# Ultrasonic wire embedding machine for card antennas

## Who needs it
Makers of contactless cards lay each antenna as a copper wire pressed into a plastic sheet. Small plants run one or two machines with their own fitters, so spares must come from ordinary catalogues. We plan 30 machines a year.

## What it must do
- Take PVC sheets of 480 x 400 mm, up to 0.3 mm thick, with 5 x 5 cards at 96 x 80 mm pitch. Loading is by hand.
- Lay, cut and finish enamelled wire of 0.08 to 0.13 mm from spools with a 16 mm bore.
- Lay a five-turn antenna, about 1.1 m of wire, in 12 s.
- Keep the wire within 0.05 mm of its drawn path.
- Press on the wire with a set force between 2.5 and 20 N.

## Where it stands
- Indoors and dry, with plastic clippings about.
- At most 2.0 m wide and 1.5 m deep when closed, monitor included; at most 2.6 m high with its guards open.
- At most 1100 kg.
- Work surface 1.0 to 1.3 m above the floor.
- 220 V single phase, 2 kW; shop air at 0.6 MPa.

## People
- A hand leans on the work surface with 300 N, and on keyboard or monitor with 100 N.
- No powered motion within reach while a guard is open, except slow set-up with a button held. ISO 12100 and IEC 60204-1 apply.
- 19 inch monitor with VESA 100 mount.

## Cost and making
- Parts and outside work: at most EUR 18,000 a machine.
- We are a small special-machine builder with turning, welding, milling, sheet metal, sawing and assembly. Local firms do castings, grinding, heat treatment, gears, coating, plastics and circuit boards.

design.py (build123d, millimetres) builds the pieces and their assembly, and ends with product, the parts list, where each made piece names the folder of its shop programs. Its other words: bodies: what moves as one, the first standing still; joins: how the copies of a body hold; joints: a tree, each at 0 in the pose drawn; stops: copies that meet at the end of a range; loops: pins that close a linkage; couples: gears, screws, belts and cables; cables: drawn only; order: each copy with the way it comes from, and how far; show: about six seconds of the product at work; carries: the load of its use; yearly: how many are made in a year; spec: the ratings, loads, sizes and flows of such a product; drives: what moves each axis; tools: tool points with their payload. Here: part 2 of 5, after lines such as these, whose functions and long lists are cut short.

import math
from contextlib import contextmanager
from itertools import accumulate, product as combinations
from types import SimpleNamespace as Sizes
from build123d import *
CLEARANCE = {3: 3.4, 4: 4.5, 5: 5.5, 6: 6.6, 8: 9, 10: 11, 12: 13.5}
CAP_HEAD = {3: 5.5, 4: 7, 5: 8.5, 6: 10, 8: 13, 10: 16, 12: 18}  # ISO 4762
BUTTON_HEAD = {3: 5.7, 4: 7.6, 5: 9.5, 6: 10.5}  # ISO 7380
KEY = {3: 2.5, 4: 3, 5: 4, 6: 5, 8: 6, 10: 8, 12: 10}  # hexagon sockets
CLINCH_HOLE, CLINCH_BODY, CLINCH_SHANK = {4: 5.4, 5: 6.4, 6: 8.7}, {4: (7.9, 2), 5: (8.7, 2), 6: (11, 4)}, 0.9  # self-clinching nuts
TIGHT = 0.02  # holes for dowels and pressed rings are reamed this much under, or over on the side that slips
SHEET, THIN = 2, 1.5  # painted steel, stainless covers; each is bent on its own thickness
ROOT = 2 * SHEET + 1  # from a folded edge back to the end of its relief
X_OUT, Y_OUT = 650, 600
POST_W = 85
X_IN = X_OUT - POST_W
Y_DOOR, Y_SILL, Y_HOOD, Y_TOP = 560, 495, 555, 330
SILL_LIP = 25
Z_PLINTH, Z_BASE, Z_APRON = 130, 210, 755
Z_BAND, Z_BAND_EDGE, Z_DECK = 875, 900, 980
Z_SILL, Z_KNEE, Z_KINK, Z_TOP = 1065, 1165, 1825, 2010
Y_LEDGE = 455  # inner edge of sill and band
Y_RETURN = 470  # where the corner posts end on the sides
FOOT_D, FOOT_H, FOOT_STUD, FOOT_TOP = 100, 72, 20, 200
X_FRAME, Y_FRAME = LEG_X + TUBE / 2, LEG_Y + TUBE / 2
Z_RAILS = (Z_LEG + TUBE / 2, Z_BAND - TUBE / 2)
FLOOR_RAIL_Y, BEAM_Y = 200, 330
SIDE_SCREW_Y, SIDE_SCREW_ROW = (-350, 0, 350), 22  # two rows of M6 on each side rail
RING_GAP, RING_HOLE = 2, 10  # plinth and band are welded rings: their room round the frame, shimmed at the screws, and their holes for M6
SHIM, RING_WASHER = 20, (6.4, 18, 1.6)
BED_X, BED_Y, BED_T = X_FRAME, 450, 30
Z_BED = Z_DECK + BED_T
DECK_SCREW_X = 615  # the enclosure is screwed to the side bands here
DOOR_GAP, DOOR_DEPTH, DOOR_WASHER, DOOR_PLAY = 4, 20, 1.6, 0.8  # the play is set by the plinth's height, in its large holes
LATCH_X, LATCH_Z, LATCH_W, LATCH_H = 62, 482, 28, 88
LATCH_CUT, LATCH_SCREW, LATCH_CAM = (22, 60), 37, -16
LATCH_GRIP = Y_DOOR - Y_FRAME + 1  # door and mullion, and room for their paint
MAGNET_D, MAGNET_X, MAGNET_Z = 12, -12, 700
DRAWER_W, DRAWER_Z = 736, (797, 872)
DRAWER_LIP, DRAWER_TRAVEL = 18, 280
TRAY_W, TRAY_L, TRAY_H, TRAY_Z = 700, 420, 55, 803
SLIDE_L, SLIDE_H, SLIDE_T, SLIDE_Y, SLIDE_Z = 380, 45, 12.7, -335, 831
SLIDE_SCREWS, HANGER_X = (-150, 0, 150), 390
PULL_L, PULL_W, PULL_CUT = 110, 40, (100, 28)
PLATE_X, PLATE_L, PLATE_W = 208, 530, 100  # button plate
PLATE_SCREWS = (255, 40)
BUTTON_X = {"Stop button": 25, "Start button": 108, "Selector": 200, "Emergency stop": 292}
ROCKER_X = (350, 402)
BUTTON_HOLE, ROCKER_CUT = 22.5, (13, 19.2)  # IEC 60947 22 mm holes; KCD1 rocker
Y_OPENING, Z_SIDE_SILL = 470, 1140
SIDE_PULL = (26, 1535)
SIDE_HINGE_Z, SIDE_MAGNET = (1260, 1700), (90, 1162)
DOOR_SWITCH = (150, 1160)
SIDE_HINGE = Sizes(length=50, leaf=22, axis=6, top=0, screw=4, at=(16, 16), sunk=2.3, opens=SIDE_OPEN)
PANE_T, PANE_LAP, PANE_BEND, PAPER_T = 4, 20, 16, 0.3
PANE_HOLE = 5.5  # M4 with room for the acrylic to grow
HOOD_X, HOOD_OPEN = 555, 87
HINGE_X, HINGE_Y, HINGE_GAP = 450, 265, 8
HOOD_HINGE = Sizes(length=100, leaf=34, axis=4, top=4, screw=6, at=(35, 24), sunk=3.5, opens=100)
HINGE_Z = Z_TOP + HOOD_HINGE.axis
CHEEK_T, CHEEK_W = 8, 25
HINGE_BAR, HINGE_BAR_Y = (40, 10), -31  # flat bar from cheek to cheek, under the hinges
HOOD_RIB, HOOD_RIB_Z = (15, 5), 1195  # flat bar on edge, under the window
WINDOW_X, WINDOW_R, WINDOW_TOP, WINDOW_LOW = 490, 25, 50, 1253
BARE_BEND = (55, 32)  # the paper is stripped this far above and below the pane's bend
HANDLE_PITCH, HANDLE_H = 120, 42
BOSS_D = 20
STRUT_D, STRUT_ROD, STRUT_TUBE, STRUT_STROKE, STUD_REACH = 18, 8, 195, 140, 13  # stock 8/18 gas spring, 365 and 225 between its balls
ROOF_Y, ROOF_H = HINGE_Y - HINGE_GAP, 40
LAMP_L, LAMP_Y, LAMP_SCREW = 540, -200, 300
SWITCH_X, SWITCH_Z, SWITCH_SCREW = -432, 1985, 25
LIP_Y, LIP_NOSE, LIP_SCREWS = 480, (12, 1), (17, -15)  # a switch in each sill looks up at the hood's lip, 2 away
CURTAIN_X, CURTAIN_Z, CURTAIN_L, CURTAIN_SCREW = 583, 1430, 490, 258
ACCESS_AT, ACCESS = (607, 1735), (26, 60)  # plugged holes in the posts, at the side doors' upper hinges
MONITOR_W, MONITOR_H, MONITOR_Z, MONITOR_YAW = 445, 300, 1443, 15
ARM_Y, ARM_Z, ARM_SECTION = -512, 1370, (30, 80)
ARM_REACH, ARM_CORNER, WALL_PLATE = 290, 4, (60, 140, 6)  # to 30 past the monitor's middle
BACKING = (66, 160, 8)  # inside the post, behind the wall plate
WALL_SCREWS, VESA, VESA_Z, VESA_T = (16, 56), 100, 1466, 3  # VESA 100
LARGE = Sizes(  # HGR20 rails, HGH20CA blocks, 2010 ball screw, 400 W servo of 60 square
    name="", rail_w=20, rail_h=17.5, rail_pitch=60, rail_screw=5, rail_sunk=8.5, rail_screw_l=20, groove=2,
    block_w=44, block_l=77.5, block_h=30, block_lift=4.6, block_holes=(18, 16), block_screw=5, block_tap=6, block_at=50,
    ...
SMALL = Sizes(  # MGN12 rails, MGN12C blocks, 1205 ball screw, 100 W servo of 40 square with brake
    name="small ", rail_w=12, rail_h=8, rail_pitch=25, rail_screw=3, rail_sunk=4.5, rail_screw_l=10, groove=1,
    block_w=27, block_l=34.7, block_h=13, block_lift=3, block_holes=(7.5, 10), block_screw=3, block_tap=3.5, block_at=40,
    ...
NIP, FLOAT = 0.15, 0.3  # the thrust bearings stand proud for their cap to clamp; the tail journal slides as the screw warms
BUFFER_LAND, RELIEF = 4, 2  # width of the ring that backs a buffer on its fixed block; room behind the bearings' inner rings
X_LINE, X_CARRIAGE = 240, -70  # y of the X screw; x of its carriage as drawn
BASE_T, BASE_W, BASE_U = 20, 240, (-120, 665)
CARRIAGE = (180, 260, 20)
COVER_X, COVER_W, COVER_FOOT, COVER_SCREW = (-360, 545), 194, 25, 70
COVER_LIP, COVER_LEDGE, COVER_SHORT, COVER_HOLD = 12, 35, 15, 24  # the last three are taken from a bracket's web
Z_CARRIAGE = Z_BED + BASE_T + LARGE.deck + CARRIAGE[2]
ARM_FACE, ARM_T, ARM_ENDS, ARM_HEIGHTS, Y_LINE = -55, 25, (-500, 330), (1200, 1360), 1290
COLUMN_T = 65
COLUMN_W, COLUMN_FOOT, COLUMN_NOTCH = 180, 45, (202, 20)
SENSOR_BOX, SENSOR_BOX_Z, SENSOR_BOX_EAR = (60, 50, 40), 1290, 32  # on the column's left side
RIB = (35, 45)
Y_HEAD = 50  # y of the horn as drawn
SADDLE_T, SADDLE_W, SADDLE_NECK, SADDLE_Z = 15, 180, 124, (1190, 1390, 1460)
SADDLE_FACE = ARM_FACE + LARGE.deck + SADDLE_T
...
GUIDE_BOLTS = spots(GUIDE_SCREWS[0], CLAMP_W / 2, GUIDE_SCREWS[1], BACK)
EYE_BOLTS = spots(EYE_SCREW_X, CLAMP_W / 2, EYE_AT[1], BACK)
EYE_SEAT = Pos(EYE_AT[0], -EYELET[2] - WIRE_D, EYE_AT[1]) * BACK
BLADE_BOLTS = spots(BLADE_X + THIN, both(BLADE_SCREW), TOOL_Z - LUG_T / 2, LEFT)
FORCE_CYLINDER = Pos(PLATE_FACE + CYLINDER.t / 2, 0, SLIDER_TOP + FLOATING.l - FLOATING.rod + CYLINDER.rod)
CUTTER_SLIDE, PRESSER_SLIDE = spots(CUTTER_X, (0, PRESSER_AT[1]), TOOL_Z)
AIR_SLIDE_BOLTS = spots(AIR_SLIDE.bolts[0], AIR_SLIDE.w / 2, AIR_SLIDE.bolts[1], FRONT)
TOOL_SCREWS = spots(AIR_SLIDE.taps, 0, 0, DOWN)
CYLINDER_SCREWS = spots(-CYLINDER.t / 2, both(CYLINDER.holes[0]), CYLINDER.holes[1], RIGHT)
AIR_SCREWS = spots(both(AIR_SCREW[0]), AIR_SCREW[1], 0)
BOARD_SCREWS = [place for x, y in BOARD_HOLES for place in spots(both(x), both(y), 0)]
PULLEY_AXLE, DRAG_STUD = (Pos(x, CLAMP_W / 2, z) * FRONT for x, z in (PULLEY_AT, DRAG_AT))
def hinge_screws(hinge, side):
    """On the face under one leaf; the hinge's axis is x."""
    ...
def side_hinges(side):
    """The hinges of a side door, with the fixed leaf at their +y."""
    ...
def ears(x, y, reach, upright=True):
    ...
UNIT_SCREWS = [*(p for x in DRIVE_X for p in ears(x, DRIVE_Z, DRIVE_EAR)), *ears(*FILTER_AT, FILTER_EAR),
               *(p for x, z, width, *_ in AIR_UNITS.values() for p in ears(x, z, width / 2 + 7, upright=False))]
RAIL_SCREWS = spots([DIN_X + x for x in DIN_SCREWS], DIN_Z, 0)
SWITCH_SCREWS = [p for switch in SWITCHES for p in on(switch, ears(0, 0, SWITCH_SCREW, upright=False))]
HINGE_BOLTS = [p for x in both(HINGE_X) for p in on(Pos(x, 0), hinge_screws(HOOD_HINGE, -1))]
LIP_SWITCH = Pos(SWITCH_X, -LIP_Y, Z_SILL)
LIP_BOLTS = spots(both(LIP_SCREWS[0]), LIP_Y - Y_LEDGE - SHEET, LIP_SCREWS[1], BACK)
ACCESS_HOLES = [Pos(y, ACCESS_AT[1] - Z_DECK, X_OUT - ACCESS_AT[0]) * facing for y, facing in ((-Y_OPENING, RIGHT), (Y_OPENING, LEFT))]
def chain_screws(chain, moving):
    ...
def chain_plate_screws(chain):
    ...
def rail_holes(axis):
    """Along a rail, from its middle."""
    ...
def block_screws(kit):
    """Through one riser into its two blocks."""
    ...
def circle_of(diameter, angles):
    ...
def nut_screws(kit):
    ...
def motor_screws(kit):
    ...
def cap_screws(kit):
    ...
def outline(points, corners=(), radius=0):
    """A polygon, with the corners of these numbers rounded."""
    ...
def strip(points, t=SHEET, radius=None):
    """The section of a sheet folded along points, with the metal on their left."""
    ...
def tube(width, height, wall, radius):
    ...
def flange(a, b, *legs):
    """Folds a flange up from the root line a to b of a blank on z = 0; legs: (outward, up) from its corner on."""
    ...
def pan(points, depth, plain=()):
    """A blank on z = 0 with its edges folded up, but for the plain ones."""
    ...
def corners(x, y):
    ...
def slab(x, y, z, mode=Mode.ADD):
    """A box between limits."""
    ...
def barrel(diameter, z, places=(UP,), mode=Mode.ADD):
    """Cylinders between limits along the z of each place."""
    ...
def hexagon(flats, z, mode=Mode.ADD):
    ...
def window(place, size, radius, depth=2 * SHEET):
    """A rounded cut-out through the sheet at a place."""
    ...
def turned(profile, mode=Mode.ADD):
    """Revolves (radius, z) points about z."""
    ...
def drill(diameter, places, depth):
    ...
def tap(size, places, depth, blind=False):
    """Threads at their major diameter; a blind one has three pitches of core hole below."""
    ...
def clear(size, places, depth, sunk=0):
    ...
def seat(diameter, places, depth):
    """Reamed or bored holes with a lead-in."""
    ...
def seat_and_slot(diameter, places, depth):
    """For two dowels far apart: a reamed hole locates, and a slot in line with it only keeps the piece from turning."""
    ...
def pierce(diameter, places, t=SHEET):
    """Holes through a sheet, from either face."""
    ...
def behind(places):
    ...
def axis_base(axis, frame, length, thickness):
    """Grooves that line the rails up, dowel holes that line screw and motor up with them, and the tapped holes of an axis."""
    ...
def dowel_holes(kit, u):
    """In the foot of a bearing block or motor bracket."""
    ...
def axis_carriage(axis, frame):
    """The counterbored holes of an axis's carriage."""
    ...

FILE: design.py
def make_left_panel(inlets=False):
    """Side panels: the left takes the fan and the monitor's cable, the right takes mains and air."""
    rows = (Z_RAILS[0] + SIDE_SCREW_ROW, Z_RAILS[1] - SIDE_SCREW_ROW)
    with BuildPart() as panel:
        slab(both(Y_RETURN - 2), (Z_BASE + 2, rows[1] + 20), (0, SHEET))
        pierce(CLEARANCE[6], spots(SIDE_SCREW_Y, rows, 0))
        with BuildSketch():
            with Locations((0, VENT_Z)), GridLocations(3 * VENT_SLOT[0], 0, VENT_COUNT, 1):
                SlotOverall(VENT_SLOT[1], VENT_SLOT[0], rotation=90)
        extrude(amount=SHEET, mode=Mode.SUBTRACT)
        if inlets:
            pierce(16.4, [Pos(MAINS_GLAND), Pos(AIR_GLAND)])
            pierce(BUTTON_HOLE, [Pos(ISOLATOR_AT)])
            pierce(6, [Pos(PANEL_EARTH)])
            pierce(CLEARANCE[4], ears(*ISOLATOR_AT, ISOLATOR_SCREW))
            pierce(CLINCH_HOLE[4], on(Pos(AIR_INLET_AT), AIR_SCREWS))
        else:
            pierce(16.4, [Pos(-MONITOR_GLAND[0], MONITOR_GLAND[1])])
            pierce(FAN_HOLE, [Pos(FAN_AT)])
            pierce(CLEARANCE[4], on(Pos(FAN_AT), spots(both(FAN_SCREW), both(FAN_SCREW), 0)))
    return panel.part


def make_right_panel():
    return make_left_panel(inlets=True)


def make_rear_band(buttons=False):
    with BuildPart() as band:
        extrude(Plane.YZ * strip(BAND_LINE), amount=X_OUT - SHEET, both=True)
        if buttons:
            window(DESK, (PLATE_L - 50, PLATE_W - 30), 5)
            pierce(CLINCH_HOLE[4], on(DESK, spots(*map(both, PLATE_SCREWS), 0)))
    return band.part


def make_front_band():
    return make_rear_band(buttons=True)


def make_side_band():
    """In the side frames' coordinates; its tab is screwed to the frame."""
    low, top, foot, tab = Z_BAND - Z_DECK, Y_LEDGE - 2, Y_RETURN - 2, X_OUT - X_FRAME - RING_GAP
    with BuildPart() as band:
        extrude(outline(mirrored([(Y_OUT, low), (Y_OUT, Z_BAND_EDGE - Z_DECK), (Y_SILL, 0)])), amount=SHEET)
        slab(both(top + SHEET), (-ROOT, 0), (0, SHEET), Mode.SUBTRACT)
        slab(both(foot + SHEET), (low, low + ROOT), (0, SHEET), Mode.SUBTRACT)
        flange((top, -ROOT), (-top, -ROOT), (0, 47))
        flange((-foot, low + ROOT), (foot, low + ROOT), (0, tab - SHEET), (35, tab - SHEET))
        pierce(CLINCH_HOLE[6], spots(SIDE_SCREW_Y, 0, X_OUT - DECK_SCREW_X, BACK))
        pierce(RING_HOLE, spots(SIDE_SCREW_Y, Z_RAILS[1] + SIDE_SCREW_ROW - Z_DECK, tab))
    return band.part


def make_button_plate():
    with BuildPart() as plate:
        extrude(outline(corners(both(PLATE_L / 2), both(PLATE_W / 2)), range(4), 12), amount=THIN)
        pierce(BUTTON_HOLE, spots([x - PLATE_X for x in BUTTON_X.values()], 0, 0))
        for x in ROCKER_X:
            window(Pos(x - PLATE_X, 0), ROCKER_CUT, 0.2)
        pierce(CLEARANCE[4], spots(*map(both, PLATE_SCREWS), 0))
    return plate.part


def make_drawer_front():
    with BuildPart() as front:
        pan(corners(both(DRAWER_W / 2), both((DRAWER_Z[1] - DRAWER_Z[0]) / 2)), DRAWER_LIP)
        window(UP, PULL_CUT, 0.2)
    return front.part


def make_drawer_tray():
    with BuildPart() as tray:
        pan(corners(both(TRAY_W / 2), (0, TRAY_L)), TRAY_H, plain=[0])
        pierce(CLEARANCE[4], spots(both(TRAY_W / 2), [SLIDE_Y + Y_DOOR - SHEET + y for y in SLIDE_SCREWS], SLIDE_Z - TRAY_Z, RIGHT))
    return tray.part


def make_right_hanger(side=1):  # carries a drawer slide under the beams
    web = TRAY_W / 2 + SLIDE_T
    line = [(side * (HANGER_X + 15 - web), 0), (0, 0), (0, TRAY_Z - Z_BAND)]
    with BuildPart() as hanger:
        extrude(Plane.XZ.offset(-30) * strip(line[::side]), amount=SLIDE_L / 2 - SLIDE_Y + 30)
        pierce(CLEARANCE[6], spots(side * (HANGER_X - web), (-BEAM_Y, 0), 0))
        pierce(CLEARANCE[4], spots(0, [SLIDE_Y + y for y in SLIDE_SCREWS], SLIDE_Z - Z_BAND, RIGHT))
    return hanger.part


def make_left_hanger():
    return make_right_hanger(side=-1)


def make_mounting_panel():
    with BuildPart() as panel:
        extrude(Plane.YZ * strip([(PANEL_Z[0], 16), (PANEL_Z[0], -SHEET), (PANEL_Z[1], -SHEET), (PANEL_Z[1], 16)]), amount=PANEL_X, both=True)
        pierce(CLEARANCE[6], spots(both(PANEL_POST_X), PANEL_SCREW_Z, 0))
        pierce(CLINCH_HOLE[4], UNIT_SCREWS + RAIL_SCREWS)
        pierce(4.2, on(Pos(BOARD_AT), BOARD_SCREWS))
    return panel.part


def make_breakout_board():
    with BuildPart() as board:
        slab(both(BOARD[0] / 2), both(BOARD[1] / 2), (0, BOARD[2]))
        pierce(3.2, BOARD_SCREWS)
    return board.part


# ---------------------------------------------------------------- enclosure, in the side frames' coordinates
def make_right_wall(monitor=False):
    sill, foot = Z_SIDE_SILL - Z_DECK, Y_LEDGE - 2
    with BuildPart() as wall:
        extrude(outline(SIDE_OUTLINE), amount=SHEET)
        extrude(outline(mirrored([(Y_OPENING, sill), *ARCH])), amount=SHEET, mode=Mode.SUBTRACT)
        slab(both(foot + SHEET), (0, ROOT), (0, SHEET), Mode.SUBTRACT)
        flange((-foot, ROOT), (foot, ROOT), (0, 47))
        pierce(CLEARANCE[6], spots(SIDE_SCREW_Y, 0, X_OUT - DECK_SCREW_X, BACK))
        pierce(CLINCH_HOLE[SIDE_HINGE.screw], [p for side in (-1, 1) for hinge in side_hinges(side) for p in on(hinge, hinge_screws(SIDE_HINGE, 1))])
        if monitor:
            pierce(CLEARANCE[6], within(SIDES[0], on(WALL, spots(0, *map(both, WALL_SCREWS), LEFT))))
    return wall.part


def make_left_wall():
    return make_right_wall(monitor=True)


def make_post_face():
    with BuildPart() as face:
        extrude(Pos(0, 0, SHEET) * strip(SIDE_OUTLINE), amount=POST_W - 2 * SHEET)
    return face.part


def make_post_liner():
    with BuildPart() as liner:
        extrude(Pos(0, 0, SHEET) * strip(mirrored([(Y_OPENING, 0), *ARCH])[::-1]), amount=POST_W - 2 * SHEET)
        pierce(CLINCH_HOLE[4], spots(both(Y_OPENING), both(CURTAIN_SCREW, CURTAIN_Z - Z_DECK), X_OUT - CURTAIN_X, RIGHT))
        pierce(GROMMET, spots(both(Y_OPENING), LINER_PORT[1] - Z_DECK, X_OUT - LINER_PORT[0], RIGHT))
        for place in ACCESS_HOLES:
            window(place, ACCESS, 10)
    return liner.part


def make_post_cheek():
    with BuildPart() as cheek:
        extrude(outline(SIDE_OUTLINE + mirrored([(Y_OPENING, 0), *ARCH])[::-1]), amount=SHEET)
        pierce(GROMMET, [Pos(y, z - Z_DECK) for y, z in CHEEK_PORTS])
        pierce(BOSS_D + 0.2, BOSS_SEATS)
    return cheek.part


def make_side_sill():  # the side doors shut against its lip
    with BuildPart() as sill:
        extrude(Plane.YZ * strip([(0, SHEET), (0, DOOR_DEPTH), (36, DOOR_DEPTH)]), amount=Y_OPENING, both=True)
        pierce(CLINCH_HOLE[4], spots(both(SIDE_MAGNET[0]), SIDE_MAGNET[1] - Z_SIDE_SILL, DOOR_DEPTH))
        pierce(12.5, spots(both(DOOR_SWITCH[0]), DOOR_SWITCH[1] - Z_SIDE_SILL, DOOR_DEPTH))
    return sill.part


def make_strut_boss():  # welded into both walls of the post
    with BuildPart() as boss:
        barrel(BOSS_D, (0, BOSS_L))
        tap(8, [Pos(0, 0, BOSS_L)], 12, blind=True)
    return boss.part


def make_sill():
    with BuildPart() as sill:
        extrude(Plane.YZ * strip([(Y_SILL - Y_LEDGE, -SILL_LIP), (Y_SILL - Y_LEDGE, 0), (0, 0), (0, Z_DECK - Z_SILL)]), amount=X_IN, both=True)
        switch = Pos(0, Y_SILL, -Z_SILL) * LIP_SWITCH
        pierce(LIP_NOSE[0] + 0.5, [switch])
        pierce(CLEARANCE[4], on(switch, LIP_BOLTS))
    return sill.part


def make_roof():
    with BuildPart() as roof:
        extrude(Plane.YZ * strip(mirrored([(ROOF_Y, -ROOF_H), (ROOF_Y, 0)])), amount=X_IN, both=True)
        pierce(CLINCH_HOLE[6], twice([p for x in both(HINGE_X) for p in on(Pos(x, -HINGE_Y, HOOD_HINGE.axis), hinge_screws(HOOD_HINGE, 1))]))
        pierce(4, spots(both(LAMP_SCREW), LAMP_Y, 0))
        pierce(CLINCH_HOLE[4], within(Pos(0, 0, Z_TOP), SWITCH_SCREWS))
    return roof.part


def make_side_door_a(side=1):
    flip = lambda points: [(side * a, b) for a, b in points][::side]
    with BuildPart() as door:
        pan(flip(SIDE_DOOR), DOOR_DEPTH)
        extrude(outline(flip(SIDE_WINDOW), range(5), 12), amount=SHEET, mode=Mode.SUBTRACT)
        window(Pos(side * SIDE_PULL[0], SIDE_PULL[1] - Z_DECK), PULL_CUT[::-1], 0.2)
        pierce(4, [Pos(side * p.position.X, p.position.Y) for p in SIDE_PANE_SCREWS])
        pierce(CLINCH_HOLE[SIDE_HINGE.screw], [p for hinge in side_hinges(side) for p in on(hinge, hinge_screws(SIDE_HINGE, -1))])
    return door.part


def make_side_door_b():
    return make_side_door_a(side=-1)


def make_side_pane():
    with BuildPart() as pane:
        extrude(outline(inset(SIDE_WINDOW, [-PANE_LAP] * 4 + [3 - PANE_LAP]), range(5), 4), amount=PANE_T / 2, both=True)
        pierce(PANE_HOLE, SIDE_PANE_SCREWS)
    return pane.part


def make_side_paper():  # the acrylic's masking paper, left on
    with BuildPart() as paper:
        extrude(outline(SIDE_WINDOW, range(5), 12), amount=PAPER_T / 2, both=True)
    return paper.part


# ---------------------------------------------------------------- hoods, as shut, about their hinge
def make_hood():
    with BuildPart() as hood:
        extrude(Plane.YZ * strip(HOOD_LINE), amount=HOOD_X, both=True)
        window(SLOPE, (2 * WINDOW_X, 2 * WINDOW_UP), WINDOW_R)
        window(FACE, (2 * WINDOW_X, 2 * WINDOW_DOWN), WINDOW_R)
        pierce(4, PANE_SCREWS)
        pierce(CLEARANCE[6], HINGE_BOLTS)
        pierce(CLEARANCE[6], on(HANDLE, ears(0, 0, HANDLE_PITCH / 2, upright=False)))
    return hood.part


def make_hood_cheek():
    """Stiffens the hood's edge and carries the strut's ball stud."""
    outer, inner = (inset(HOOD_LINE[:-1], by, closed=False) for by in (SHEET, SHEET + CHEEK_W))
    outer[-1], inner[-1] = ((a[0] + (b[0] - a[0]) * 0.9, a[1] + (b[1] - a[1]) * 0.9) for a, b in (outer[-2:], inner[-2:]))
    with BuildPart() as cheek:
        extrude(Plane.YZ * outline(outer + inner[::-1], (1, 2, 3), SHEET), amount=CHEEK_T / 2, both=True)
        barrel(30, both(CHEEK_T / 2), [Pos(0, *HOOD_BALL) * RIGHT])
        pierce(8, [Pos(0, *HOOD_BALL) * RIGHT], CHEEK_T)
    return cheek.part


def make_hinge_bar():
    """Takes the struts' push from the cheeks to the hinges, past the thin skin."""
    top = -HOOD_HINGE.axis - SHEET
    with BuildPart() as bar:
        slab(both(HOOD_X - CHEEK_T), both(HINGE_BAR[0] / 2, HINGE_BAR_Y), (top - HINGE_BAR[1], top))
        tap(HOOD_HINGE.screw, lifted(HINGE_BOLTS, -SHEET), HINGE_BAR[1])
    return bar.part


def make_hood_rib():
    face = HINGE_Y - Y_HOOD + SHEET
    with BuildPart() as rib:
        slab(both(HOOD_X - CHEEK_T), (face, face + HOOD_RIB[0]), both(HOOD_RIB[1] / 2, HOOD_RIB_Z - HINGE_Z))
    return rib.part


def make_hood_pane():
    line = [(place * Pos(0, reach, 0)).position for place, reach in ((SLOPE, WINDOW_UP + PANE_LAP), (FACE, 0), (FACE, -WINDOW_DOWN - PANE_LAP))]
    with BuildPart() as pane:
        extrude(Plane.YZ * strip(inset([(p.Y, p.Z) for p in line], SHEET, closed=False), PANE_T, PANE_BEND), amount=WINDOW_X + PANE_LAP, both=True)
        pierce(PANE_HOLE, PANE_SCREWS, PANE_T)
    return pane.part


def make_upper_paper(reach=(BARE_BEND[0], WINDOW_UP)):  # the acrylic's masking paper, left on
    with BuildPart() as paper:
        extrude(outline(corners(both(WINDOW_X), reach), (2, 3), WINDOW_R), amount=PAPER_T / 2, both=True)
    return paper.part


def make_lower_paper():
    return make_upper_paper((BARE_BEND[1], WINDOW_DOWN))


# ---------------------------------------------------------------- monitor arm
def make_wall_plate():
    with BuildPart() as plate:
        extrude(Plane.YZ * outline(corners(both(WALL_PLATE[0] / 2), both(WALL_PLATE[1] / 2)), range(4), 5), amount=-WALL_PLATE[2])
        clear(6, spots(0, *map(both, WALL_SCREWS), RIGHT), WALL_PLATE[2])
    return plate.part


def make_backing_plate():
    with BuildPart() as plate:
        extrude(Plane.YZ * outline(corners(both(BACKING[0] / 2), both(BACKING[1] / 2)), range(4), 5), amount=BACKING[2])
        tap(6, spots(0, *map(both, WALL_SCREWS), LEFT), BACKING[2])
    return plate.part


def make_monitor_arm():
    with BuildPart() as arm:
        extrude(Plane.YZ.offset(20) * tube(*ARM_SECTION, SHEET, ARM_CORNER), amount=-ARM_REACH - 50)
        split(bisect_by=Plane.YZ.rotated((0, 0, -MONITOR_YAW)), keep=Keep.BOTTOM)
    return arm.part


def make_vesa_plate():
    with BuildPart() as plate:
        extrude(outline(corners(both(VESA / 2 + 10), (ARM_Z - ARM_SECTION[1] / 2 + 10 - VESA_Z, VESA / 2 + 10)), range(4), 6), amount=VESA_T)
        clear(4, spots(both(VESA / 2), both(VESA / 2), VESA_T), VESA_T)
    return plate.part


# ---------------------------------------------------------------- the parts of an axis, with x along it
def make_riser(kit=LARGE):  # between the guide blocks and the carriage
    height = kit.deck + kit.groove - kit.block_h
    with BuildPart() as riser:
        slab(both(math.ceil(kit.block_at + kit.block_l / 2)), both(kit.block_w / 2), (-height, 0))
        clear(kit.block_screw, spots(*block_screws(kit), 0), height)
    return riser.part


def make_nut_housing(kit=LARGE):  # finds its place on the screw, and is tightened with the nut at the fixed end
    mouth = RIGHT
    with BuildPart() as housing:
        slab((-kit.housing[0], 0), both(kit.housing[1] / 2), (-kit.nut_d / 2 - 5, kit.deck - kit.screw_h))
        seat(kit.nut_d, [mouth], kit.housing[0])
        tap(kit.nut_screw, on(mouth, nut_screws(kit)), 2 * kit.nut_screw + 1, blind=True)
        tap(kit.bolt, spots(both(kit.housing_holes[0], -kit.housing[0] / 2), both(kit.housing_holes[1]), kit.deck - kit.screw_h), 2.5 * kit.bolt, blind=True)
    return housing.part


def make_fixed_block(kit=LARGE):  # holds the pair of angular contact bearings
    mouth = Pos(kit.fixed[0] - NIP, 0, kit.screw_h) * RIGHT
    with BuildPart() as block:
        slab((0, kit.fixed[0] - NIP), both(kit.fixed[1] / 2), (0, kit.top))
        drill(kit.buffer_d - 2 * BUFFER_LAND, [mouth], kit.fixed[0])
        drill(kit.shoulder, [mouth], 2 * kit.bearing[2] - NIP + RELIEF)
        seat(kit.bearing[1], [mouth], 2 * kit.bearing[2] - NIP)
        tap(kit.cap_screw, on(mouth, cap_screws(kit)), 2 * kit.cap_screw + 1, blind=True)
        clear(kit.bolt, spots(kit.fixed_holes[0], both(kit.fixed_holes[1]), kit.top), kit.top, kit.bolt + 0.5)
        dowel_holes(kit, kit.fixed[0] / 2)
    return block.part


def make_bearing_cap(kit=LARGE):  # clamps the outer rings
    with BuildPart() as cap:
        extrude(outline(corners(both(kit.cap[0] / 2), both(kit.cap[0] / 2)), range(4), 5), amount=kit.cap[1])
        drill(kit.shoulder, [DOWN], kit.cap[1])
        clear(kit.cap_screw, behind(cap_screws(kit)), kit.cap[1])
    return cap.part


def make_end_block(kit=LARGE):  # holds the tail bearing
    with BuildPart() as block:
        slab((-kit.end[0], 0), both(kit.end[1] / 2), (0, kit.top))
        mouth = Pos(-kit.end[0], 0, kit.screw_h) * LEFT
        drill(kit.screw_d + 2, [mouth], kit.end[0])
        seat(kit.tail_bearing[1] - TIGHT, [mouth], kit.tail_bearing[2] + 3)
        clear(kit.bolt, spots(-kit.end[0] / 2, both(kit.end_hole), kit.top), kit.top, kit.bolt + 0.5)
        dowel_holes(kit, -kit.end[0] / 2)
    return block.part


def make_motor_bracket(kit=LARGE):
    mouth, height = Pos(kit.bracket[0], 0, kit.screw_h) * RIGHT, 2 * kit.screw_h
    with BuildPart() as bracket:
        slab((0, kit.bracket[0]), both(kit.bracket[1] / 2), (0, height))
        seat(kit.pilot, [mouth], kit.bracket[0])
        tap(kit.motor_screw, on(mouth, motor_screws(kit)), kit.bracket[0])
        clear(kit.bolt, spots(kit.bracket[0] / 2, both(kit.bracket_hole), height), height, kit.bolt + 0.5 + height - kit.top)
        dowel_holes(kit, kit.bracket[0] / 2)
    return bracket.part


def make_buffer(kit=LARGE):  # of 90 Shore A; the nut meets it at each end of the stroke
    with BuildPart() as buffer:
        barrel(kit.buffer_d, (0, kit.buffer))
        drill(kit.screw_d + 1, [DOWN], kit.buffer)
    return buffer.part

def make_small_riser():
    return make_riser(SMALL)


def make_small_nut_housing():
    return make_nut_housing(SMALL)


def make_small_fixed_block():
    return make_fixed_block(SMALL)


def make_small_bearing_cap():
    return make_bearing_cap(SMALL)


def make_small_end_block():
    return make_end_block(SMALL)


def make_small_motor_bracket():
    return make_motor_bracket(SMALL)


def make_small_buffer():
    return make_buffer(SMALL)


# ---------------------------------------------------------------- links
def make_x_base():
    with BuildPart() as base:
        slab(BASE_U, both(BASE_W / 2), (-BASE_T, 0))
        axis_base(X, X.frame, X.stroke, BASE_T)
        clear(8, within(X.frame, lifted(X_BASE_SCREWS, BASE_T)), BASE_T, 9)
        seat_and_slot(6 + TIGHT, X_BASE_SEATS, BASE_T)
    return base.part


def make_x_carriage():
    with BuildPart() as carriage:
        extrude(outline(corners(both(CARRIAGE[0] / 2), both(CARRIAGE[1] / 2)), range(4), 4), amount=-CARRIAGE[2])
        axis_carriage(X, X_PLATE)
        tap(8, within(X_PLATE, COLUMN_SCREWS), CARRIAGE[2])
        seat(6 - TIGHT, within(X_PLATE, COLUMN_DOWELS), CARRIAGE[2])
        tap(5, within(X_PLATE, chain_plate_screws(X_CHAIN)), 12, blind=True)
    return carriage.part


def make_x_cover():
    """Passes over the carriage and under the column; with the column at the left it slides out to the right."""
    (left, right), side = COVER_X, COVER_W / 2
    with BuildPart() as cover:
        extrude(Plane.YZ.offset(left + COVER_SHORT) * strip([(-side, COVER_LIP), (-side, 0), (side, 0), (side, COVER_LIP)], THIN), amount=right - left - 2 * COVER_SHORT)
        pierce(CLEARANCE[4], spots((left + COVER_HOLD, right - COVER_HOLD), both(COVER_SCREW), 0))
    return cover.part


def make_cover_bracket():
    with BuildPart() as bracket:
        extrude(Plane.XZ * strip([(-COVER_FOOT, 0), (0, 0), (0, COVER_H - THIN), (COVER_LEDGE, COVER_H - THIN)], THIN), amount=COVER_W / 2, both=True)
        pierce(CLEARANCE[4], BRACKET_FOOT_SCREWS)
        pierce(CLINCH_HOLE[4], LEDGE_SCREWS)
    return bracket.part


def make_column():
    side, height = CARRIAGE[1] / 2, ARM_HEIGHTS[1] - Z_CARRIAGE
    with BuildPart() as column:
        extrude(Plane.YZ * outline(mirrored([(side, 0), (side, COLUMN_FOOT), (COLUMN_W / 2, COLUMN_FOOT), (COLUMN_W / 2, height)]), (2, 5), 12), amount=COLUMN_T / 2, both=True)
        extrude(Plane.YZ * outline(corners(both(COLUMN_NOTCH[0] / 2), both(COLUMN_NOTCH[1])), range(4), 10.5), amount=COLUMN_T, both=True, mode=Mode.SUBTRACT)
        clear(8, within(COLUMN, lifted(COLUMN_SCREWS, COLUMN_FOOT)), COLUMN_FOOT)
        seat(6 + TIGHT, within(COLUMN, behind(COLUMN_DOWELS)), 14)
        clear(10, within(COLUMN, lifted(ARM_BOLTS, COLUMN_T)), COLUMN_T, 25)
        seat(6 - TIGHT, within(COLUMN, behind(ARM_DOWELS)), 14)
        tap(4, within(COLUMN, on(SENSOR_BOX_SEAT, ears(0, 0, SENSOR_BOX_EAR))), 10, blind=True)
    return column.part


def make_arm():
    with BuildPart() as arm:
        slab([y - Y_HEAD + Y.now for y in ARM_ENDS], [z - Y_LINE for z in ARM_HEIGHTS], (-ARM_T, 0))
        axis_base(Y, Y.frame, Y.stroke, ARM_T)
        tap(10, within(Y.frame, ARM_BOLTS), ARM_T)
        seat(6 + TIGHT, within(Y.frame, ARM_DOWELS), 14)
        tap(8, within(Y.frame, RIB_BOLTS), 16, blind=True)
    return arm.part


def make_arm_rib():
    """Stiffens the arm sideways and carries the drag chain."""
    with BuildPart() as rib:
        slab((-RIB[0], 0), (ARM_ENDS[0], X_LINE - COLUMN_W / 2 - 1), (-RIB[1], 0))
        clear(8, within(RIB_FRAME, lifted(RIB_BOLTS, RIB[0])), RIB[0], 9)
        tap(4, within(RIB_FRAME, chain_screws(Y_CHAIN, False)), 9, blind=True)
    return rib.part


def make_saddle():
    shoulder, top = (z - SADDLE_Z[0] for z in SADDLE_Z[1:])
    with BuildPart() as saddle:
        extrude(Plane.YZ * outline(mirrored([(SADDLE_W / 2, 0), (SADDLE_W / 2, shoulder), (SADDLE_NECK / 2, shoulder + 14), (SADDLE_NECK / 2, top)]), (2, 5), 12), amount=-SADDLE_T)
        axis_base(Z, SADDLE_FRAME, top, SADDLE_T)
        axis_carriage(Y, SADDLE_FRAME)
        clear(5, within(SADDLE_FRAME, behind(SPOOL_SCREWS)), SADDLE_T)
        tap(5, within(SADDLE_FRAME, chain_plate_screws(Y_CHAIN)), 12, blind=True)
    return saddle.part


def make_x_chain_plate(chain=X_CHAIN):  # carries a drag chain's moving end
    with BuildPart() as plate:
        extrude(outline(corners(both(CHAIN_TAB / 2), (-7.5, chain.span + 14)), range(4), 3), amount=CHAIN_PLATE_T)
        clear(5, spots(both(CHAIN_PITCH / 2), 0, CHAIN_PLATE_T), CHAIN_PLATE_T)
        tap(4, spots(both(CHAIN_PITCH / 2), chain.span, CHAIN_PLATE_T), CHAIN_PLATE_T)
    return plate.part


def make_y_chain_plate():
    return make_x_chain_plate(Y_CHAIN)


# ---------------------------------------------------------------- table
def make_table_post():
    with BuildPart() as post:
        turned(TABLE_POST)
        tap(8, [Pos(0, 0, TABLE_POST_H)], POST_TAP, blind=True)
        drill(8.5, [Pos(TABLE_POST_D / 2, 0, TABLE_POST_H / 2) * RIGHT], TABLE_POST_D)  # for a tommy bar
    return post.part


def make_table_carrier():
    with BuildPart() as carrier:
        extrude(outline(corners(both(SKIRT_W / 2 - THIN), (THIN - SKIRT_FRONT, TABLE[1] / 2)), range(4), 3), amount=-CARRIER_T)
        drill(HOSE_HOLE, [Pos(VACUUM_PORT)], CARRIER_T)
        clear(8, spots(*map(both, TABLE_POSTS), 0), CARRIER_T, 9)
        tap(5, TABLE_SCREWS, 12, blind=True)
        seat(TABLE_DOWEL[0] - TIGHT, TABLE_DOWELS, TABLE_DOWEL[1] / 2 + 2)
        tap(4, twice(spots(SKIRT_W / 2 - THIN, both(SKIRT_SCREW_Y), -CARRIER_T / 2, RIGHT)), 10, blind=True)
    return carrier.part


def make_table():
    """The sheet itself closes the grooves, and the hose is screwed into the table: the vacuum crosses no joint."""
    with BuildPart() as table:
        extrude(outline(corners(both(TABLE[0] / 2), both(TABLE[1] / 2)), range(4), 5), amount=-TABLE[2])
        with BuildSketch():
            for a, b in VACUUM_LINES:
                SlotCenterPoint((Vector(a) + Vector(b)) / 2, b, VACUUM_GROOVE[0])
        extrude(amount=-VACUUM_GROOVE[1], mode=Mode.SUBTRACT)
        tap(5, [Pos(VACUUM_PORT)], TABLE[2])
        clear(5, TABLE_SCREWS, TABLE[2], 5.5)
        seat_and_slot(TABLE_DOWEL[0] + TIGHT, TABLE_SEATS, TABLE[2])
        seat(4 - TIGHT, [Pos(at) for at in LOCATING_PINS], TABLE[2])
    return table.part


def make_skirt():
    side = SKIRT_W / 2
    with BuildPart() as skirt:
        extrude(Pos(0, 0, -SKIRT_TOP) * strip([(-side, TABLE[1] / 2), (-side, -SKIRT_FRONT), (side, -SKIRT_FRONT), (side, TABLE[1] / 2)], THIN), amount=Z_BED + 1 + SKIRT_TOP - Z_TABLE)
        pierce(CLEARANCE[4], spots(both(side), both(SKIRT_SCREW_Y), -TABLE[2] - CARRIER_T / 2, RIGHT))
    return skirt.part


# ---------------------------------------------------------------- head, about the horn's axis
def make_head_plate():
    side, (low, high) = HEAD_W / 2, HEAD_Z
    with BuildPart() as plate:
        extrude(Plane.YZ.offset(PLATE_BACK) * outline(mirrored([(side, low), (side, high - 50), (side - 35, high)])), amount=Z.plate)
        axis_carriage(Z, HEAD)
        tap(3, SLIDE_RAIL_SCREWS + on(FORCE_CYLINDER, CYLINDER_SCREWS), Z.plate)
        tap(4, CUTTER_BOLTS, Z.plate)
        clear(4, lifted(CLAMP_BOLTS, Z.plate), Z.plate, 4.5)
    return plate.part


def make_slider():
    with BuildPart() as slider:
        slab((SLIDER_BACK, HOLDER_X[0]), both(SLIDER_W / 2), (HOLDER_Z[0], SLIDER_TOP))
        slab((PLATE_FACE + 2, SLIDER_BACK), both(SLIDER_W / 2), (SLIDER_TOP - LUG_T, SLIDER_TOP))
        clear(3, lifted(SLIDER_SCREWS, SLIDER_T), SLIDER_T, 3)
        clear(4, lifted(HOLDER_BOLTS, SLIDER_T), SLIDER_T)
        tap(4, [Pos(FORCE_CYLINDER.position.X, 0, SLIDER_TOP)], LUG_T)
    return slider.part


def make_transducer_holder():
    middle = sum(HOLDER_Z) / 2
    with BuildPart() as holder:
        extrude(Pos(0, 0, HOLDER_Z[0]) * outline(corners(HOLDER_X, both(SLIDER_W / 2)), (1, 2), 6), amount=HOLDER_Z[1] - HOLDER_Z[0])
        seat(TRANSDUCER_D, [Pos(0, 0, HOLDER_Z[1])], HOLDER_Z[1] - HOLDER_Z[0])
        barrel(COOLING[0], both(COOLING[1] / 2, middle), mode=Mode.SUBTRACT)  # cooling groove
        tap(5, spots(0, -SLIDER_W / 2, middle, FRONT), 9)
        drill(2.5, spots(0, SLIDER_W / 2, middle, BACK), 9)
        tap(4, spots(HOLDER_X[1], 0, HOLDER_GRUBS, RIGHT), 7)
        tap(4, HOLDER_BOLTS, 7, blind=True)
    return holder.part


def make_horn_tip():
    """It is hardened, and its mouth rounded and polished for the wire that turns round it."""
    (mouth, radius), (bore, floor), top = HORN_MOUTH, HORN_BORE, HORN[-1][1]
    throat = floor - (bore - mouth) / 2 / math.tan(math.radians(HORN_FUNNEL / 2))
    wire_way = [(mouth / 2, 0), *HORN[1:-1], (HORN_ENTRY / 2, top), (bore / 2, top - (HORN_ENTRY - bore) / 2), (bore / 2, floor), (mouth / 2, throat)]
    with BuildPart() as horn:
        revolve(Plane.XZ * outline(wire_way, [0], radius), Axis.Z)
        slab(both(HORN_FLATS), both(HORN_FLATS / 2), (0, top), Mode.INTERSECT)
    return horn.part


def make_cutter_base():
    with BuildPart() as base:
        extrude(Pos(0, 0, CUTTER_Z) * outline(CUTTER_BASE, (1, 5), 6.5), amount=CUTTER_BASE_H)
        clear(4, lifted(CUTTER_BOLTS, 10), 10)
        tap(4, on(CUTTER_SLIDE, AIR_SLIDE_BOLTS), 12, blind=True)
    return base.part


def make_blade_holder():
    with BuildPart() as holder:
        slab((BLADE_X + THIN, CUTTER_X + AIR_SLIDE.foot[0]), both(BLADE[0] / 2), (TOOL_Z - LUG_T, TOOL_Z))
        clear(4, lifted(on(CUTTER_SLIDE, TOOL_SCREWS), LUG_T), LUG_T, TOOL_SUNK)
        tap(3, BLADE_BOLTS, 6, blind=True)
    return holder.part


def make_blade_shoe():
    """Its two toes lie on x, and the wire passes between them."""
    (width, height, _), (span, rise) = BLADE, SHOE_ARCH
    with BuildPart() as shoe:
        extrude(outline(mirrored([(span / 2, rise), (span / 2, 0), (width / 2, 0), (width / 2, height)]), (0, 1, 2, 5, 6, 7), 0.5), amount=THIN)
        clear(3, spots(both(BLADE_SCREW), TOOL_Z - LUG_T / 2 - TIP_Z, THIN), THIN)
    return shoe.part


def make_blade():
    """Its edge lies on x, and the bevel rises along y."""
    width, height, t = BLADE
    with BuildPart() as blade:
        extrude(outline(mirrored([(BLADE_EDGE / 2, 0), (BLADE_EDGE / 2, 3), (width / 2, 7), (width / 2, height)])), amount=t)
        extrude(Plane.YZ * outline([(0, 0), (t / math.tan(math.radians(BLADE_ANGLE)), t), (0, t)]), amount=width, both=True, mode=Mode.SUBTRACT)
        clear(3, spots(both(BLADE_SCREW), TOOL_Z - LUG_T / 2 - TIP_Z - CUT_GAP, t), t)
    return blade.part


def make_presser():
    """Pushes the cut end of the wire into the sheet."""
    with BuildPart() as presser:
        turned(PRESSER)
    return presser.part


def make_presser_arm():  # brings the presser close to the horn
    (x, y), half = PRESSER_AT, 7
    with BuildPart() as arm:
        extrude(Pos(0, 0, TOOL_Z) * outline(corners((x - half, CUTTER_X + AIR_SLIDE.foot[0]), both(half, y)), (0, 3), half - 2), amount=-LUG_T)
        clear(4, lifted(on(PRESSER_SLIDE, TOOL_SCREWS), LUG_T), LUG_T, TOOL_SUNK)
        seat(4, [Pos(x, y, TOOL_Z - LUG_T) * DOWN], LUG_T)
    return arm.part


def make_clamp_block():
    (left, right, back), middle = CLAMP_SLOT, sum(CLAMP_Z) / 2
    line = corners(CLAMP_X, both(CLAMP_W / 2))
    with BuildPart() as block:
        extrude(Pos(0, 0, CLAMP_Z[0]) * outline([line[0], (left, line[0][1]), (left, back), (right, back), (right, line[0][1]), *line[1:]], (2, 3), 3.2), amount=CLAMP_Z[1] - CLAMP_Z[0])
        tap(10, spots(CLAMP_X[1], 0, middle, RIGHT), CLAMP_X[1] - right + 3)
        seat(4, spots(left, 0, middle, RIGHT), 8)
        tap(4, CLAMP_BOLTS, 8, blind=True)
        tap(4, GUIDE_BOLTS, 8, blind=True)
    return block.part


def make_clamp_seat():
    with BuildPart() as anvil:
        turned(SEAT)
    return anvil.part


def make_clamp_plunger():
    with BuildPart() as plunger:
        turned(PLUNGER)
        tap(3, [Pos(0, 0, PLUNGER[-1][1])], PLUNGER_TAP, blind=True)
    return plunger.part


def make_guide_plate():
    with BuildPart() as plate:
        extrude(Plane.XZ.offset(-CLAMP_W / 2) * outline(corners(GUIDE_X, (CLAMP_Z[0], GUIDE_TOP)), range(4), 3), amount=-GUIDE_T)
        clear(4, lifted(GUIDE_BOLTS, GUIDE_T), GUIDE_T)
        tap(4, [PULLEY_AXLE, DRAG_STUD], GUIDE_T)
        tap(5, [PULLEY_AXLE * Pos(0, -SENSOR_R)], GUIDE_T)
        clear(3, lifted(EYE_BOLTS, GUIDE_T), GUIDE_T)
    return plate.part


def make_eyelet_holder():
    (left, right), face, foot = (EYE_AT[0] - EYE_H / 2, EYE_SCREW_X[1] + 4), EYE_SEAT.position.Y, EYE_SCREW_X[0] - 4
    line = [(left, face - EYE_WING), (right, face - EYE_WING), (right, CLAMP_W / 2), (foot, CLAMP_W / 2), (foot, face), (left, face)]
    with BuildPart() as holder:
        extrude(Pos(0, 0, EYE_AT[1]) * outline(line, [4], 4.5), amount=EYE_H / 2, both=True)
        seat(SPOOL_BORE, [EYE_SEAT], EYE_WING)
        tap(3, EYE_BOLTS, 8, blind=True)
    return holder.part


def make_pulley():
    """The wire turns it, and a sensor counts its four holes."""
    with BuildPart() as pulley:
        turned(PULLEY)
        drill(2.5, lifted(circle_of(2 * SENSOR_R, range(0, 360, 90)), 4), 8)
    return pulley.part


def make_pulley_spacer():
    with BuildPart() as spacer:
        barrel(SPACER[0], (0, SPACER[2]))
        drill(SPACER[1], [DOWN], SPACER[2])
    return spacer.part


def make_spool_knob():
    with BuildPart() as knob:
        turned(SPOOL_KNOB)
    return knob.part


def make_spool_bracket():
    with BuildPart() as bracket:
        extrude(Plane.XZ * outline(SPOOL_BRACKET, [2], 8), amount=SPOOL_BRACKET_T / 2, both=True)
        tap(5, within(SPOOL_FOOT, SPOOL_SCREWS), 12, blind=True)
        tap(SPOOL_STUD, [Pos(SPOOL_AT[0] - SADDLE_FACE, 0, SPOOL_BRACKET[-1][1])], SPOOL_BRACKET[-1][1] - SPOOL_BRACKET[2][1])
    return bracket.part


def make_spool_dish():
    with BuildPart() as dish:
        turned(DISH)
    return dish.part


def make_spool_post():
    with BuildPart() as post:
        turned(SPOOL_POST)
        drill(4.2, [Pos(SPOOL_POST_D / 2, 0, 30) * RIGHT], SPOOL_POST_D)  # for a tommy bar
    return post.part


# ---------------------------------------------------------------- fasteners
def cap_screw(size, length):
    with BuildPart() as screw:
        turned([(0, -length), (0.4 * size, -length), (size / 2, 0.1 * size - length), (size / 2, 0), (CAP_HEAD[size] / 2, 0),
                (CAP_HEAD[size] / 2, 0.9 * size), (0.45 * CAP_HEAD[size], size), (0, size)])
        hexagon(KEY[size], (0.45 * size, size), Mode.SUBTRACT)
    return screw.part


def button_screw(size, length):
    rim, high = BUTTON_HEAD[size] / 2, 0.55 * size
    with BuildPart() as screw:
        turned([(0, -length), (0.4 * size, -length), (size / 2, 0.1 * size - length), (size / 2, 0), (rim, 0), (rim, 0.15 * high), (0.85 * rim, 0.55 * high), (0.48 * rim, high), (0, high)])
        hexagon(KEY[size] - 0.5 - (size > 4) / 2, (0.3 * high, high), Mode.SUBTRACT)
    return screw.part


def ring(bore, outside, low, high):
    """Washers, bearing rings, spacers."""
    with BuildPart() as part:
        barrel(outside, (low, high))
        barrel(bore, (low, high), mode=Mode.SUBTRACT)
    return part.part


def round_part(*profile):
    with BuildPart() as part:
        turned(profile)
    return part.part


def nut(size, flats, height):
    with BuildPart() as part:
        hexagon(flats, (0, height))
        barrel(size, (0, height), mode=Mode.SUBTRACT)
    return part.part


def dowel(d, length):
    return round_part((0, 0), (0.4 * d, 0), (d / 2, 0.1 * d), (d / 2, length - 0.1 * d), (0.4 * d, length), (0, length))


def clinch_nut(size):
    shank, (body, height) = CLINCH_HOLE[size] / 2, CLINCH_BODY[size]
    return round_part((size / 2, -CLINCH_SHANK), (shank, -CLINCH_SHANK), (shank, 0), (body / 2, 0), (body / 2, height), (size / 2, height))


def stud(size, length):
    return round_part((0, 0), (size / 2, 0), (size / 2, length - 0.12 * size), (0.39 * size, length), (0, length))


def stop_nut():  # ISO 10511 M4
    with BuildPart() as part:
        add(nut(4, 7, 3.2))
        turned([(2, 3.2), (3.3, 3.2), (2.8, 5), (2, 5)])
    return part.part


def grommet():
    neck = GROMMET / 2
    return round_part((neck - 1.5, -SHEET - 2), (neck + 1, -SHEET - 2), (neck + 1, -SHEET), (neck, -SHEET), (neck, 0), (neck + 2.5, 0), (neck + 2.5, 2), (neck - 1.5, 2))


def bush(size):  # lines a cable hole in the bed
    return round_part((size / 2 - 1, -BED_T), (size / 2, -BED_T), (size / 2, 0), (size / 2 + 2.5, 0), (size / 2 + 2.5, 2), (size / 2 - 1, 2))


def shim():
    with BuildPart() as part:
        slab(both(SHIM / 2), both(SHIM / 2), (0, RING_GAP))
        extrude(outline(corners(both(CLEARANCE[6] / 2), (-SHIM, CLEARANCE[6] / 2)), (2, 3), 3), amount=RING_GAP, mode=Mode.SUBTRACT)
    return part.part


def access_plug():
    """Snaps into its hole; z outward from the sheet."""
    width, length = ACCESS
    with BuildPart() as part:
        extrude(outline(corners(both(width / 2 + 2), both(length / 2 + 2)), range(4), 12), amount=1.5)
        extrude(outline(corners(both(width / 2 - 0.1), both(length / 2 - 0.1)), range(4), 10), amount=-7)
        extrude(Plane.XZ * outline(mirrored([(width / 2 - 0.1, -7), (width / 2 + 0.5, -SHEET - 0.05)])), amount=8, both=True)
        extrude(outline(corners(both(width / 2 - 1.3), both(length / 2 - 1.3)), range(4), 9), amount=-7, mode=Mode.SUBTRACT)
    return part.part


def door_switch():  # M12 x 1
    return round_part((0, -28), (6, -28), (6, DOOR_DEPTH - SHEET - 3), (0, DOOR_DEPTH - SHEET - 3))


def pivot_screw():  # ISO 7379 shoulder screw
    with BuildPart() as screw:
        turned([(0, -17), (3, -17), (3, -8), (4, -8), (4, 0), (6.5, 0), (6.5, 5.5), (0, 5.5)])
        hexagon(4, (2.5, 5.5), Mode.SUBTRACT)
    return screw.part


def grub_screw():
    with BuildPart() as screw:
        turned([(0, -5), (1.55, -5), (2, -4.5), (2, 0), (0, 0)])
        hexagon(2, (-2, 0), Mode.SUBTRACT)
    return screw.part


def gland():
    return round_part((4.5, -8), (8, -8), (8, 0), (10.5, 0), (10.5, 3.5), (7.6, 3.5), (7.6, 5.5), (10.6, 5.5), (10.6, 19), (7.6, 25), (4.5, 25))


def air_fitting():
    return round_part((1, -4), (2.5, -4), (2.5, 0), (4.5, 0), (4.5, 14), (2.1, 14), (2.1, 4), (1, 4))


# ---------------------------------------------------------------- bought fittings of the cabinet
def foot():
    with BuildPart() as part:
        turned([(0, 0), (FOOT_D / 2 - 5, 0), (FOOT_D / 2, 6), (FOOT_D / 2, 22), (FOOT_D / 2 - 6, 38), (30, 62), (17, FOOT_H), (FOOT_STUD / 2, FOOT_H), (FOOT_STUD / 2, FOOT_TOP), (0, FOOT_TOP)])
        hexagon(27, (FOOT_H, FOOT_H + 14))
    return part.part


def magnet():
    return round_part((0, -6), (2, -6), (2, 0), (MAGNET_D / 2, 0), (MAGNET_D / 2, DOOR_DEPTH - SHEET), (0, DOOR_DEPTH - SHEET))


def hinge_leaf(hinge, side):
    """The fixed leaf (side 1) holds the pin; the two bevels meet when the hinge is open."""
    h, half, knuckle = hinge.axis, hinge.length / 2, 1.5 * hinge.axis
    bevel = [(side * hinge.top * math.tan(math.radians(hinge.opens / 2)), hinge.top)] * (hinge.top > 0)
    lengths = lambda x, d, mode: barrel(d, x, [RIGHT], mode)
    with BuildPart() as leaf:
        extrude(Plane.YZ * outline([(0, 0), (side * h / 2, -h), (side * hinge.leaf, -h), (side * hinge.leaf, hinge.top), *bevel]), amount=half, both=True)
        if side > 0:
            lengths(both(half), knuckle, Mode.ADD)
            lengths(both(half / 2), knuckle + 0.4, Mode.SUBTRACT)
            lengths(both(half), 0.8 * h, Mode.ADD)
        else:
            lengths(both(half), knuckle + 0.4, Mode.SUBTRACT)
            lengths(both(half / 2 - 0.1), knuckle + 0.3, Mode.ADD)
            slab(both(half / 2 - 0.1), (-h, -h / 2), (-h / 2, hinge.top / 4))
            lengths(both(half), 0.8 * h + 0.06, Mode.SUBTRACT)
        places = lifted(hinge_screws(hinge, side), h + hinge.top)
        clear(hinge.screw, places, h + hinge.top)
        drill(BUTTON_HEAD[hinge.screw] + 1, places, hinge.sunk)
    return leaf.part


def latch_case():
    depth = LATCH_GRIP
    with BuildPart() as case:
        extrude(outline(corners(both(LATCH_W / 2), both(LATCH_H / 2)), range(4), 2), amount=-5)
        slab(both(LATCH_CUT[0] / 2), both(LATCH_CUT[1] / 2), (0, depth + 3))
        slab((-8, 11), (-30, LATCH_CAM + 8), (depth - 0.1, depth + 3), Mode.SUBTRACT)
        slab(both(9), (-12, 36), (-5, -4), Mode.SUBTRACT)
        slab(both(8), (-11, 35), (-5, -4))  # the flush handle
        barrel(14, (-6, -5), [Pos(0, -26)])  # its release button
        barrel(8.06, (8, depth), [Pos(0, LATCH_CAM)], Mode.SUBTRACT)
        barrel(12.1, (8, 12.1), [Pos(0, LATCH_CAM)], Mode.SUBTRACT)
        tap(4, ears(0, 0, LATCH_SCREW), 4.5)
    return case.part


def latch_cam():
    """The ramps along its edges draw a door shut that stands ajar."""
    depth = LATCH_GRIP
    with BuildPart() as cam:
        with BuildSketch(Plane.XY.offset(depth)):
            with Locations((23, 0)):
                SlotCenterToCenter(46, 16)
        extrude(amount=3)
        for side in (-1, 1):
            extrude(Plane.YZ.offset(15) * outline([(side * 2, depth), (side * 8, depth), (side * 8, depth + 2)][::side]), amount=40, dir=(1, 0, 0), mode=Mode.SUBTRACT)
        barrel(8, (8.05, depth))
        barrel(12, (8.05, 12.05))
    return cam.part


def pull():
    """Snaps into its cut-out; z outward from the sheet."""
    (length, width), depth = PULL_CUT, 22
    with BuildPart() as part:
        extrude(outline(corners(both(PULL_L / 2), both(PULL_W / 2)), range(4), 5), amount=2.5)
        extrude(outline(corners(both(length / 2 - 0.1), both(width / 2 - 0.1)), range(4), 2), amount=-depth)
        extrude(Plane.YZ * outline(mirrored([(width / 2 - 0.1, -7), (width / 2 + 0.5, -SHEET - 0.05)])), amount=10, both=True)
        extrude(Pos(0, 0, 2.5) * outline(corners(both(length / 2 - 2), both(width / 2 - 1.6)), range(4), 3), amount=-depth, mode=Mode.SUBTRACT)
    return part.part

def slide_channel():
    with BuildPart() as part:
        slab(both(SLIDE_L / 2), both(SLIDE_H / 2), (0, 10))
        slab((-SLIDE_L / 2, SLIDE_L / 2 - 5), both(15), (4, 10), Mode.SUBTRACT)
        slab((SLIDE_L / 2 - 5 - 80 - DRAWER_TRAVEL, SLIDE_L / 2 - 5), both(19), (4, 8), Mode.SUBTRACT)
        tap(4, spots(SLIDE_SCREWS, 0, 4), 4)
    return part.part


def slide_runner():
    with BuildPart() as part:
        slab((-SLIDE_L / 2, SLIDE_L / 2 - 5), both(14.95), (4.05, SLIDE_T))
        slab((SLIDE_L / 2 - 5 - 80, SLIDE_L / 2 - 5), both(18.95), (4.05, 7.95))
        tap(4, spots(SLIDE_SCREWS, 0, SLIDE_T), 8)
    return part.part


def keyboard():
    with BuildPart() as part:
        extrude(outline(corners(both(220), both(70)), range(4), 8), amount=16)
        for y in range(-50, 51, 20):
            slab((-208, 110), both(8.5, y), (16, 22))
            slab((125, 208), both(8.5, y), (16, 22))
    return part.part


def mouse():
    with BuildPart() as part:
        extrude(outline(corners(both(30), both(52)), range(4), 26), amount=32)
        fillet(part.edges().group_by(Axis.Z)[-1], 14)
    return part.part


def button(cap, high):
    """A 22 mm control: bezel on z = 0, cap above, thread and contact block below."""
    return round_part((0, -45), (10, -45), (10, -16), (11, -16), (11, 0), (14.5, 0), (14.5, 9), (cap / 2 - 2, 9), (cap / 2, 10), (cap / 2, high - 2), (cap / 2 - 3, high), (0, high))


def square_button():
    with BuildPart() as part:
        add(button(22, 14))
        extrude(outline(corners(both(15), both(15)), range(4), 2), amount=9)
        extrude(outline(corners(both(13), both(13)), range(4), 2), amount=14)
    return part.part


def selector():
    with BuildPart() as part:
        add(button(24, 14))
        slab(both(3), both(12), (13, 27))
    return part.part


def emergency_stop():
    return round_part((0, -45), (10, -45), (10, -16), (11, -16), (11, 0), (15, 0), (15, 12), (10, 12), (10, 20), (20, 21), (20, 29), (15, 34), (0, 36))


def rocker():
    with BuildPart() as part:
        slab(both(10.5), both(7.5), (0, 2))
        slab(both(9.5), both(6.35), (-11, 0))
        slab(both(3.9), both(2.4), (-17.1, -11))
        extrude(Plane.XZ * outline([(-8.3, 2), (8.3, 2), (8.3, 5.1), (-8.3, 3.1)]), amount=5, both=True)
    return part.part


def handle():
    half = HANDLE_PITCH / 2
    with BuildPart() as part:
        extrude(Plane.XZ * outline([*mirrored([(half + 9, 0), (half + 7, HANDLE_H - 14), (half - 2, HANDLE_H)]), *mirrored([(half - 9, 0), (half - 9, HANDLE_H - 10)])[::-1]], (2, 3, 7, 8), 6), amount=11, both=True)
        tap(6, behind(ears(0, 0, half, upright=False)), 14)
    return part.part


def ball_stud():
    with BuildPart() as part:
        turned([(0, -CHEEK_T), (4, -CHEEK_T), (4, 0), (6.5, 0), (6.5, 4), (3, 5), (3, STUD_REACH - 3), (0, STUD_REACH - 3)])
        with Locations((0, 0, STUD_REACH)):
            Sphere(5)
    return part.part


def ball_socket():
    """A gas strut's end, about the ball, open to +x."""
    barrel(16, (-7, 2), [RIGHT])
    Sphere(5.04, mode=Mode.SUBTRACT)


def strut_tube():
    with BuildPart() as part:
        barrel(STRUT_D, (-STRUT_TUBE, -16))
        barrel(8, (-16, -6))
        ball_socket()
        barrel(STRUT_D - 3, (20 - STRUT_TUBE, 28 + STRUT_STROKE - STRUT_TUBE), mode=Mode.SUBTRACT)
        barrel(STRUT_ROD + 0.06, (-STRUT_TUBE, 20 - STRUT_TUBE), mode=Mode.SUBTRACT)
    return part.part


def strut_rod():
    piston = STRUT_OPEN - STRUT_TUBE + 20
    with BuildPart() as part:
        barrel(STRUT_ROD, (6, piston))
        barrel(STRUT_D - 3.06, (piston, piston + 8))
        ball_socket()
    return part.part


def lamp_batten():
    with BuildPart() as part:
        slab(both(LAMP_L / 2 + 16), both(22), (0, 28))
        slab(both(LAMP_SCREW + 10), both(15), (0, 4))
        for x in both(LAMP_L / 2 + 8):
            slab(both(8, x), both(16), (28, 62))
        barrel(26, both(LAMP_L / 2 + 5), [Pos(0, 0, 46) * RIGHT], Mode.SUBTRACT)
        clear(4, lifted(ears(0, 0, LAMP_SCREW, upright=False), 4), 4)
    return part.part


def lamp_tube():
    return round_part(*corners((0, 13), both(LAMP_L / 2 + 5)))


def hood_switch():
    """Looks up at the hinge bar."""
    with BuildPart() as part:
        slab(both(35), (-42, 9), (0, 28))
        places = lifted(ears(0, 0, SWITCH_SCREW, upright=False), 28)
        clear(4, places, 28, 23)
    return part.part


def lip_switch():
    back = LIP_Y - Y_LEDGE - SHEET
    with BuildPart() as part:
        slab(both(25), (-9, back), (-SILL_LIP, -5))
        barrel(LIP_NOSE[0], (-5, LIP_NOSE[1]))
        tap(4, LIP_BOLTS, 8)
    return part.part


def light_curtain():
    with BuildPart() as part:
        slab(both(16.5), both(CURTAIN_L / 2), (0, 30))
        slab(both(12), both(CURTAIN_SCREW + 10), (0, 5))
        clear(4, lifted(ears(0, 0, CURTAIN_SCREW), 5), 5)
    return part.part


SCREEN = Pos(0, MONITOR_Z - VESA_Z, 42)


def monitor():
    """From its VESA face."""
    with BuildPart() as part:
        extrude(outline(corners(both(150), (-125, 85)), range(4), 25), amount=20)
        extrude(SCREEN * outline(corners(both(MONITOR_W / 2), both(MONITOR_H / 2)), range(4), 5), amount=-22)
        extrude(SCREEN * outline(mirrored([(35, -MONITOR_H / 2 - 6), (62, -MONITOR_H / 2)])), amount=-16)  # the lip under its keys
        extrude(SCREEN * outline(corners(both(204), (-128, 132))), amount=-4, mode=Mode.SUBTRACT)
        tap(4, spots(both(VESA / 2), both(VESA / 2), 0, DOWN), 10)
    return part.part


def tube_plug():
    with BuildPart() as part:
        for wall, length in ((0, -3), (SHEET, 12)):
            extrude(Plane.YZ * outline(corners(*(both(side / 2 - wall) for side in ARM_SECTION)), range(4), ARM_CORNER - wall), amount=length)
    return part.part


def screen():
    with BuildPart() as part:
        extrude(SCREEN * Pos(0, 0, -4) * outline(corners(both(202.5), (-126.5, 130.5))), amount=2)
    return part.part


# ---------------------------------------------------------------- bought parts of the axes
def rail_section(kit, play=0):
    w, h = kit.rail_w / 2, kit.rail_h
    return outline(inset(mirrored([(w, 0), (w, 0.4 * h), (0.78 * w, 0.55 * h), (0.78 * w, 0.65 * h), (w, 0.8 * h), (w, h)]), -play))


def guide_rail(kit, length, holes):
    with BuildPart() as rail:
        extrude(Plane.YZ * rail_section(kit), amount=length / 2, both=True)
        drill(CLEARANCE[kit.rail_screw], spots(holes, 0, kit.rail_h), kit.rail_h)
        drill(CAP_HEAD[kit.rail_screw] + 0.5, spots(holes, 0, kit.rail_h), kit.rail_sunk)
    return rail.part


def axis_rail(axis):
    return guide_rail(axis.kit, axis.rail_u[1] - axis.rail_u[0], rail_holes(axis))


def pressure_rail():
    return guide_rail(SMALL, SLIDE_RAIL_Z[1] - SLIDE_RAIL_Z[0], (-SMALL.rail_pitch, 0, SMALL.rail_pitch))
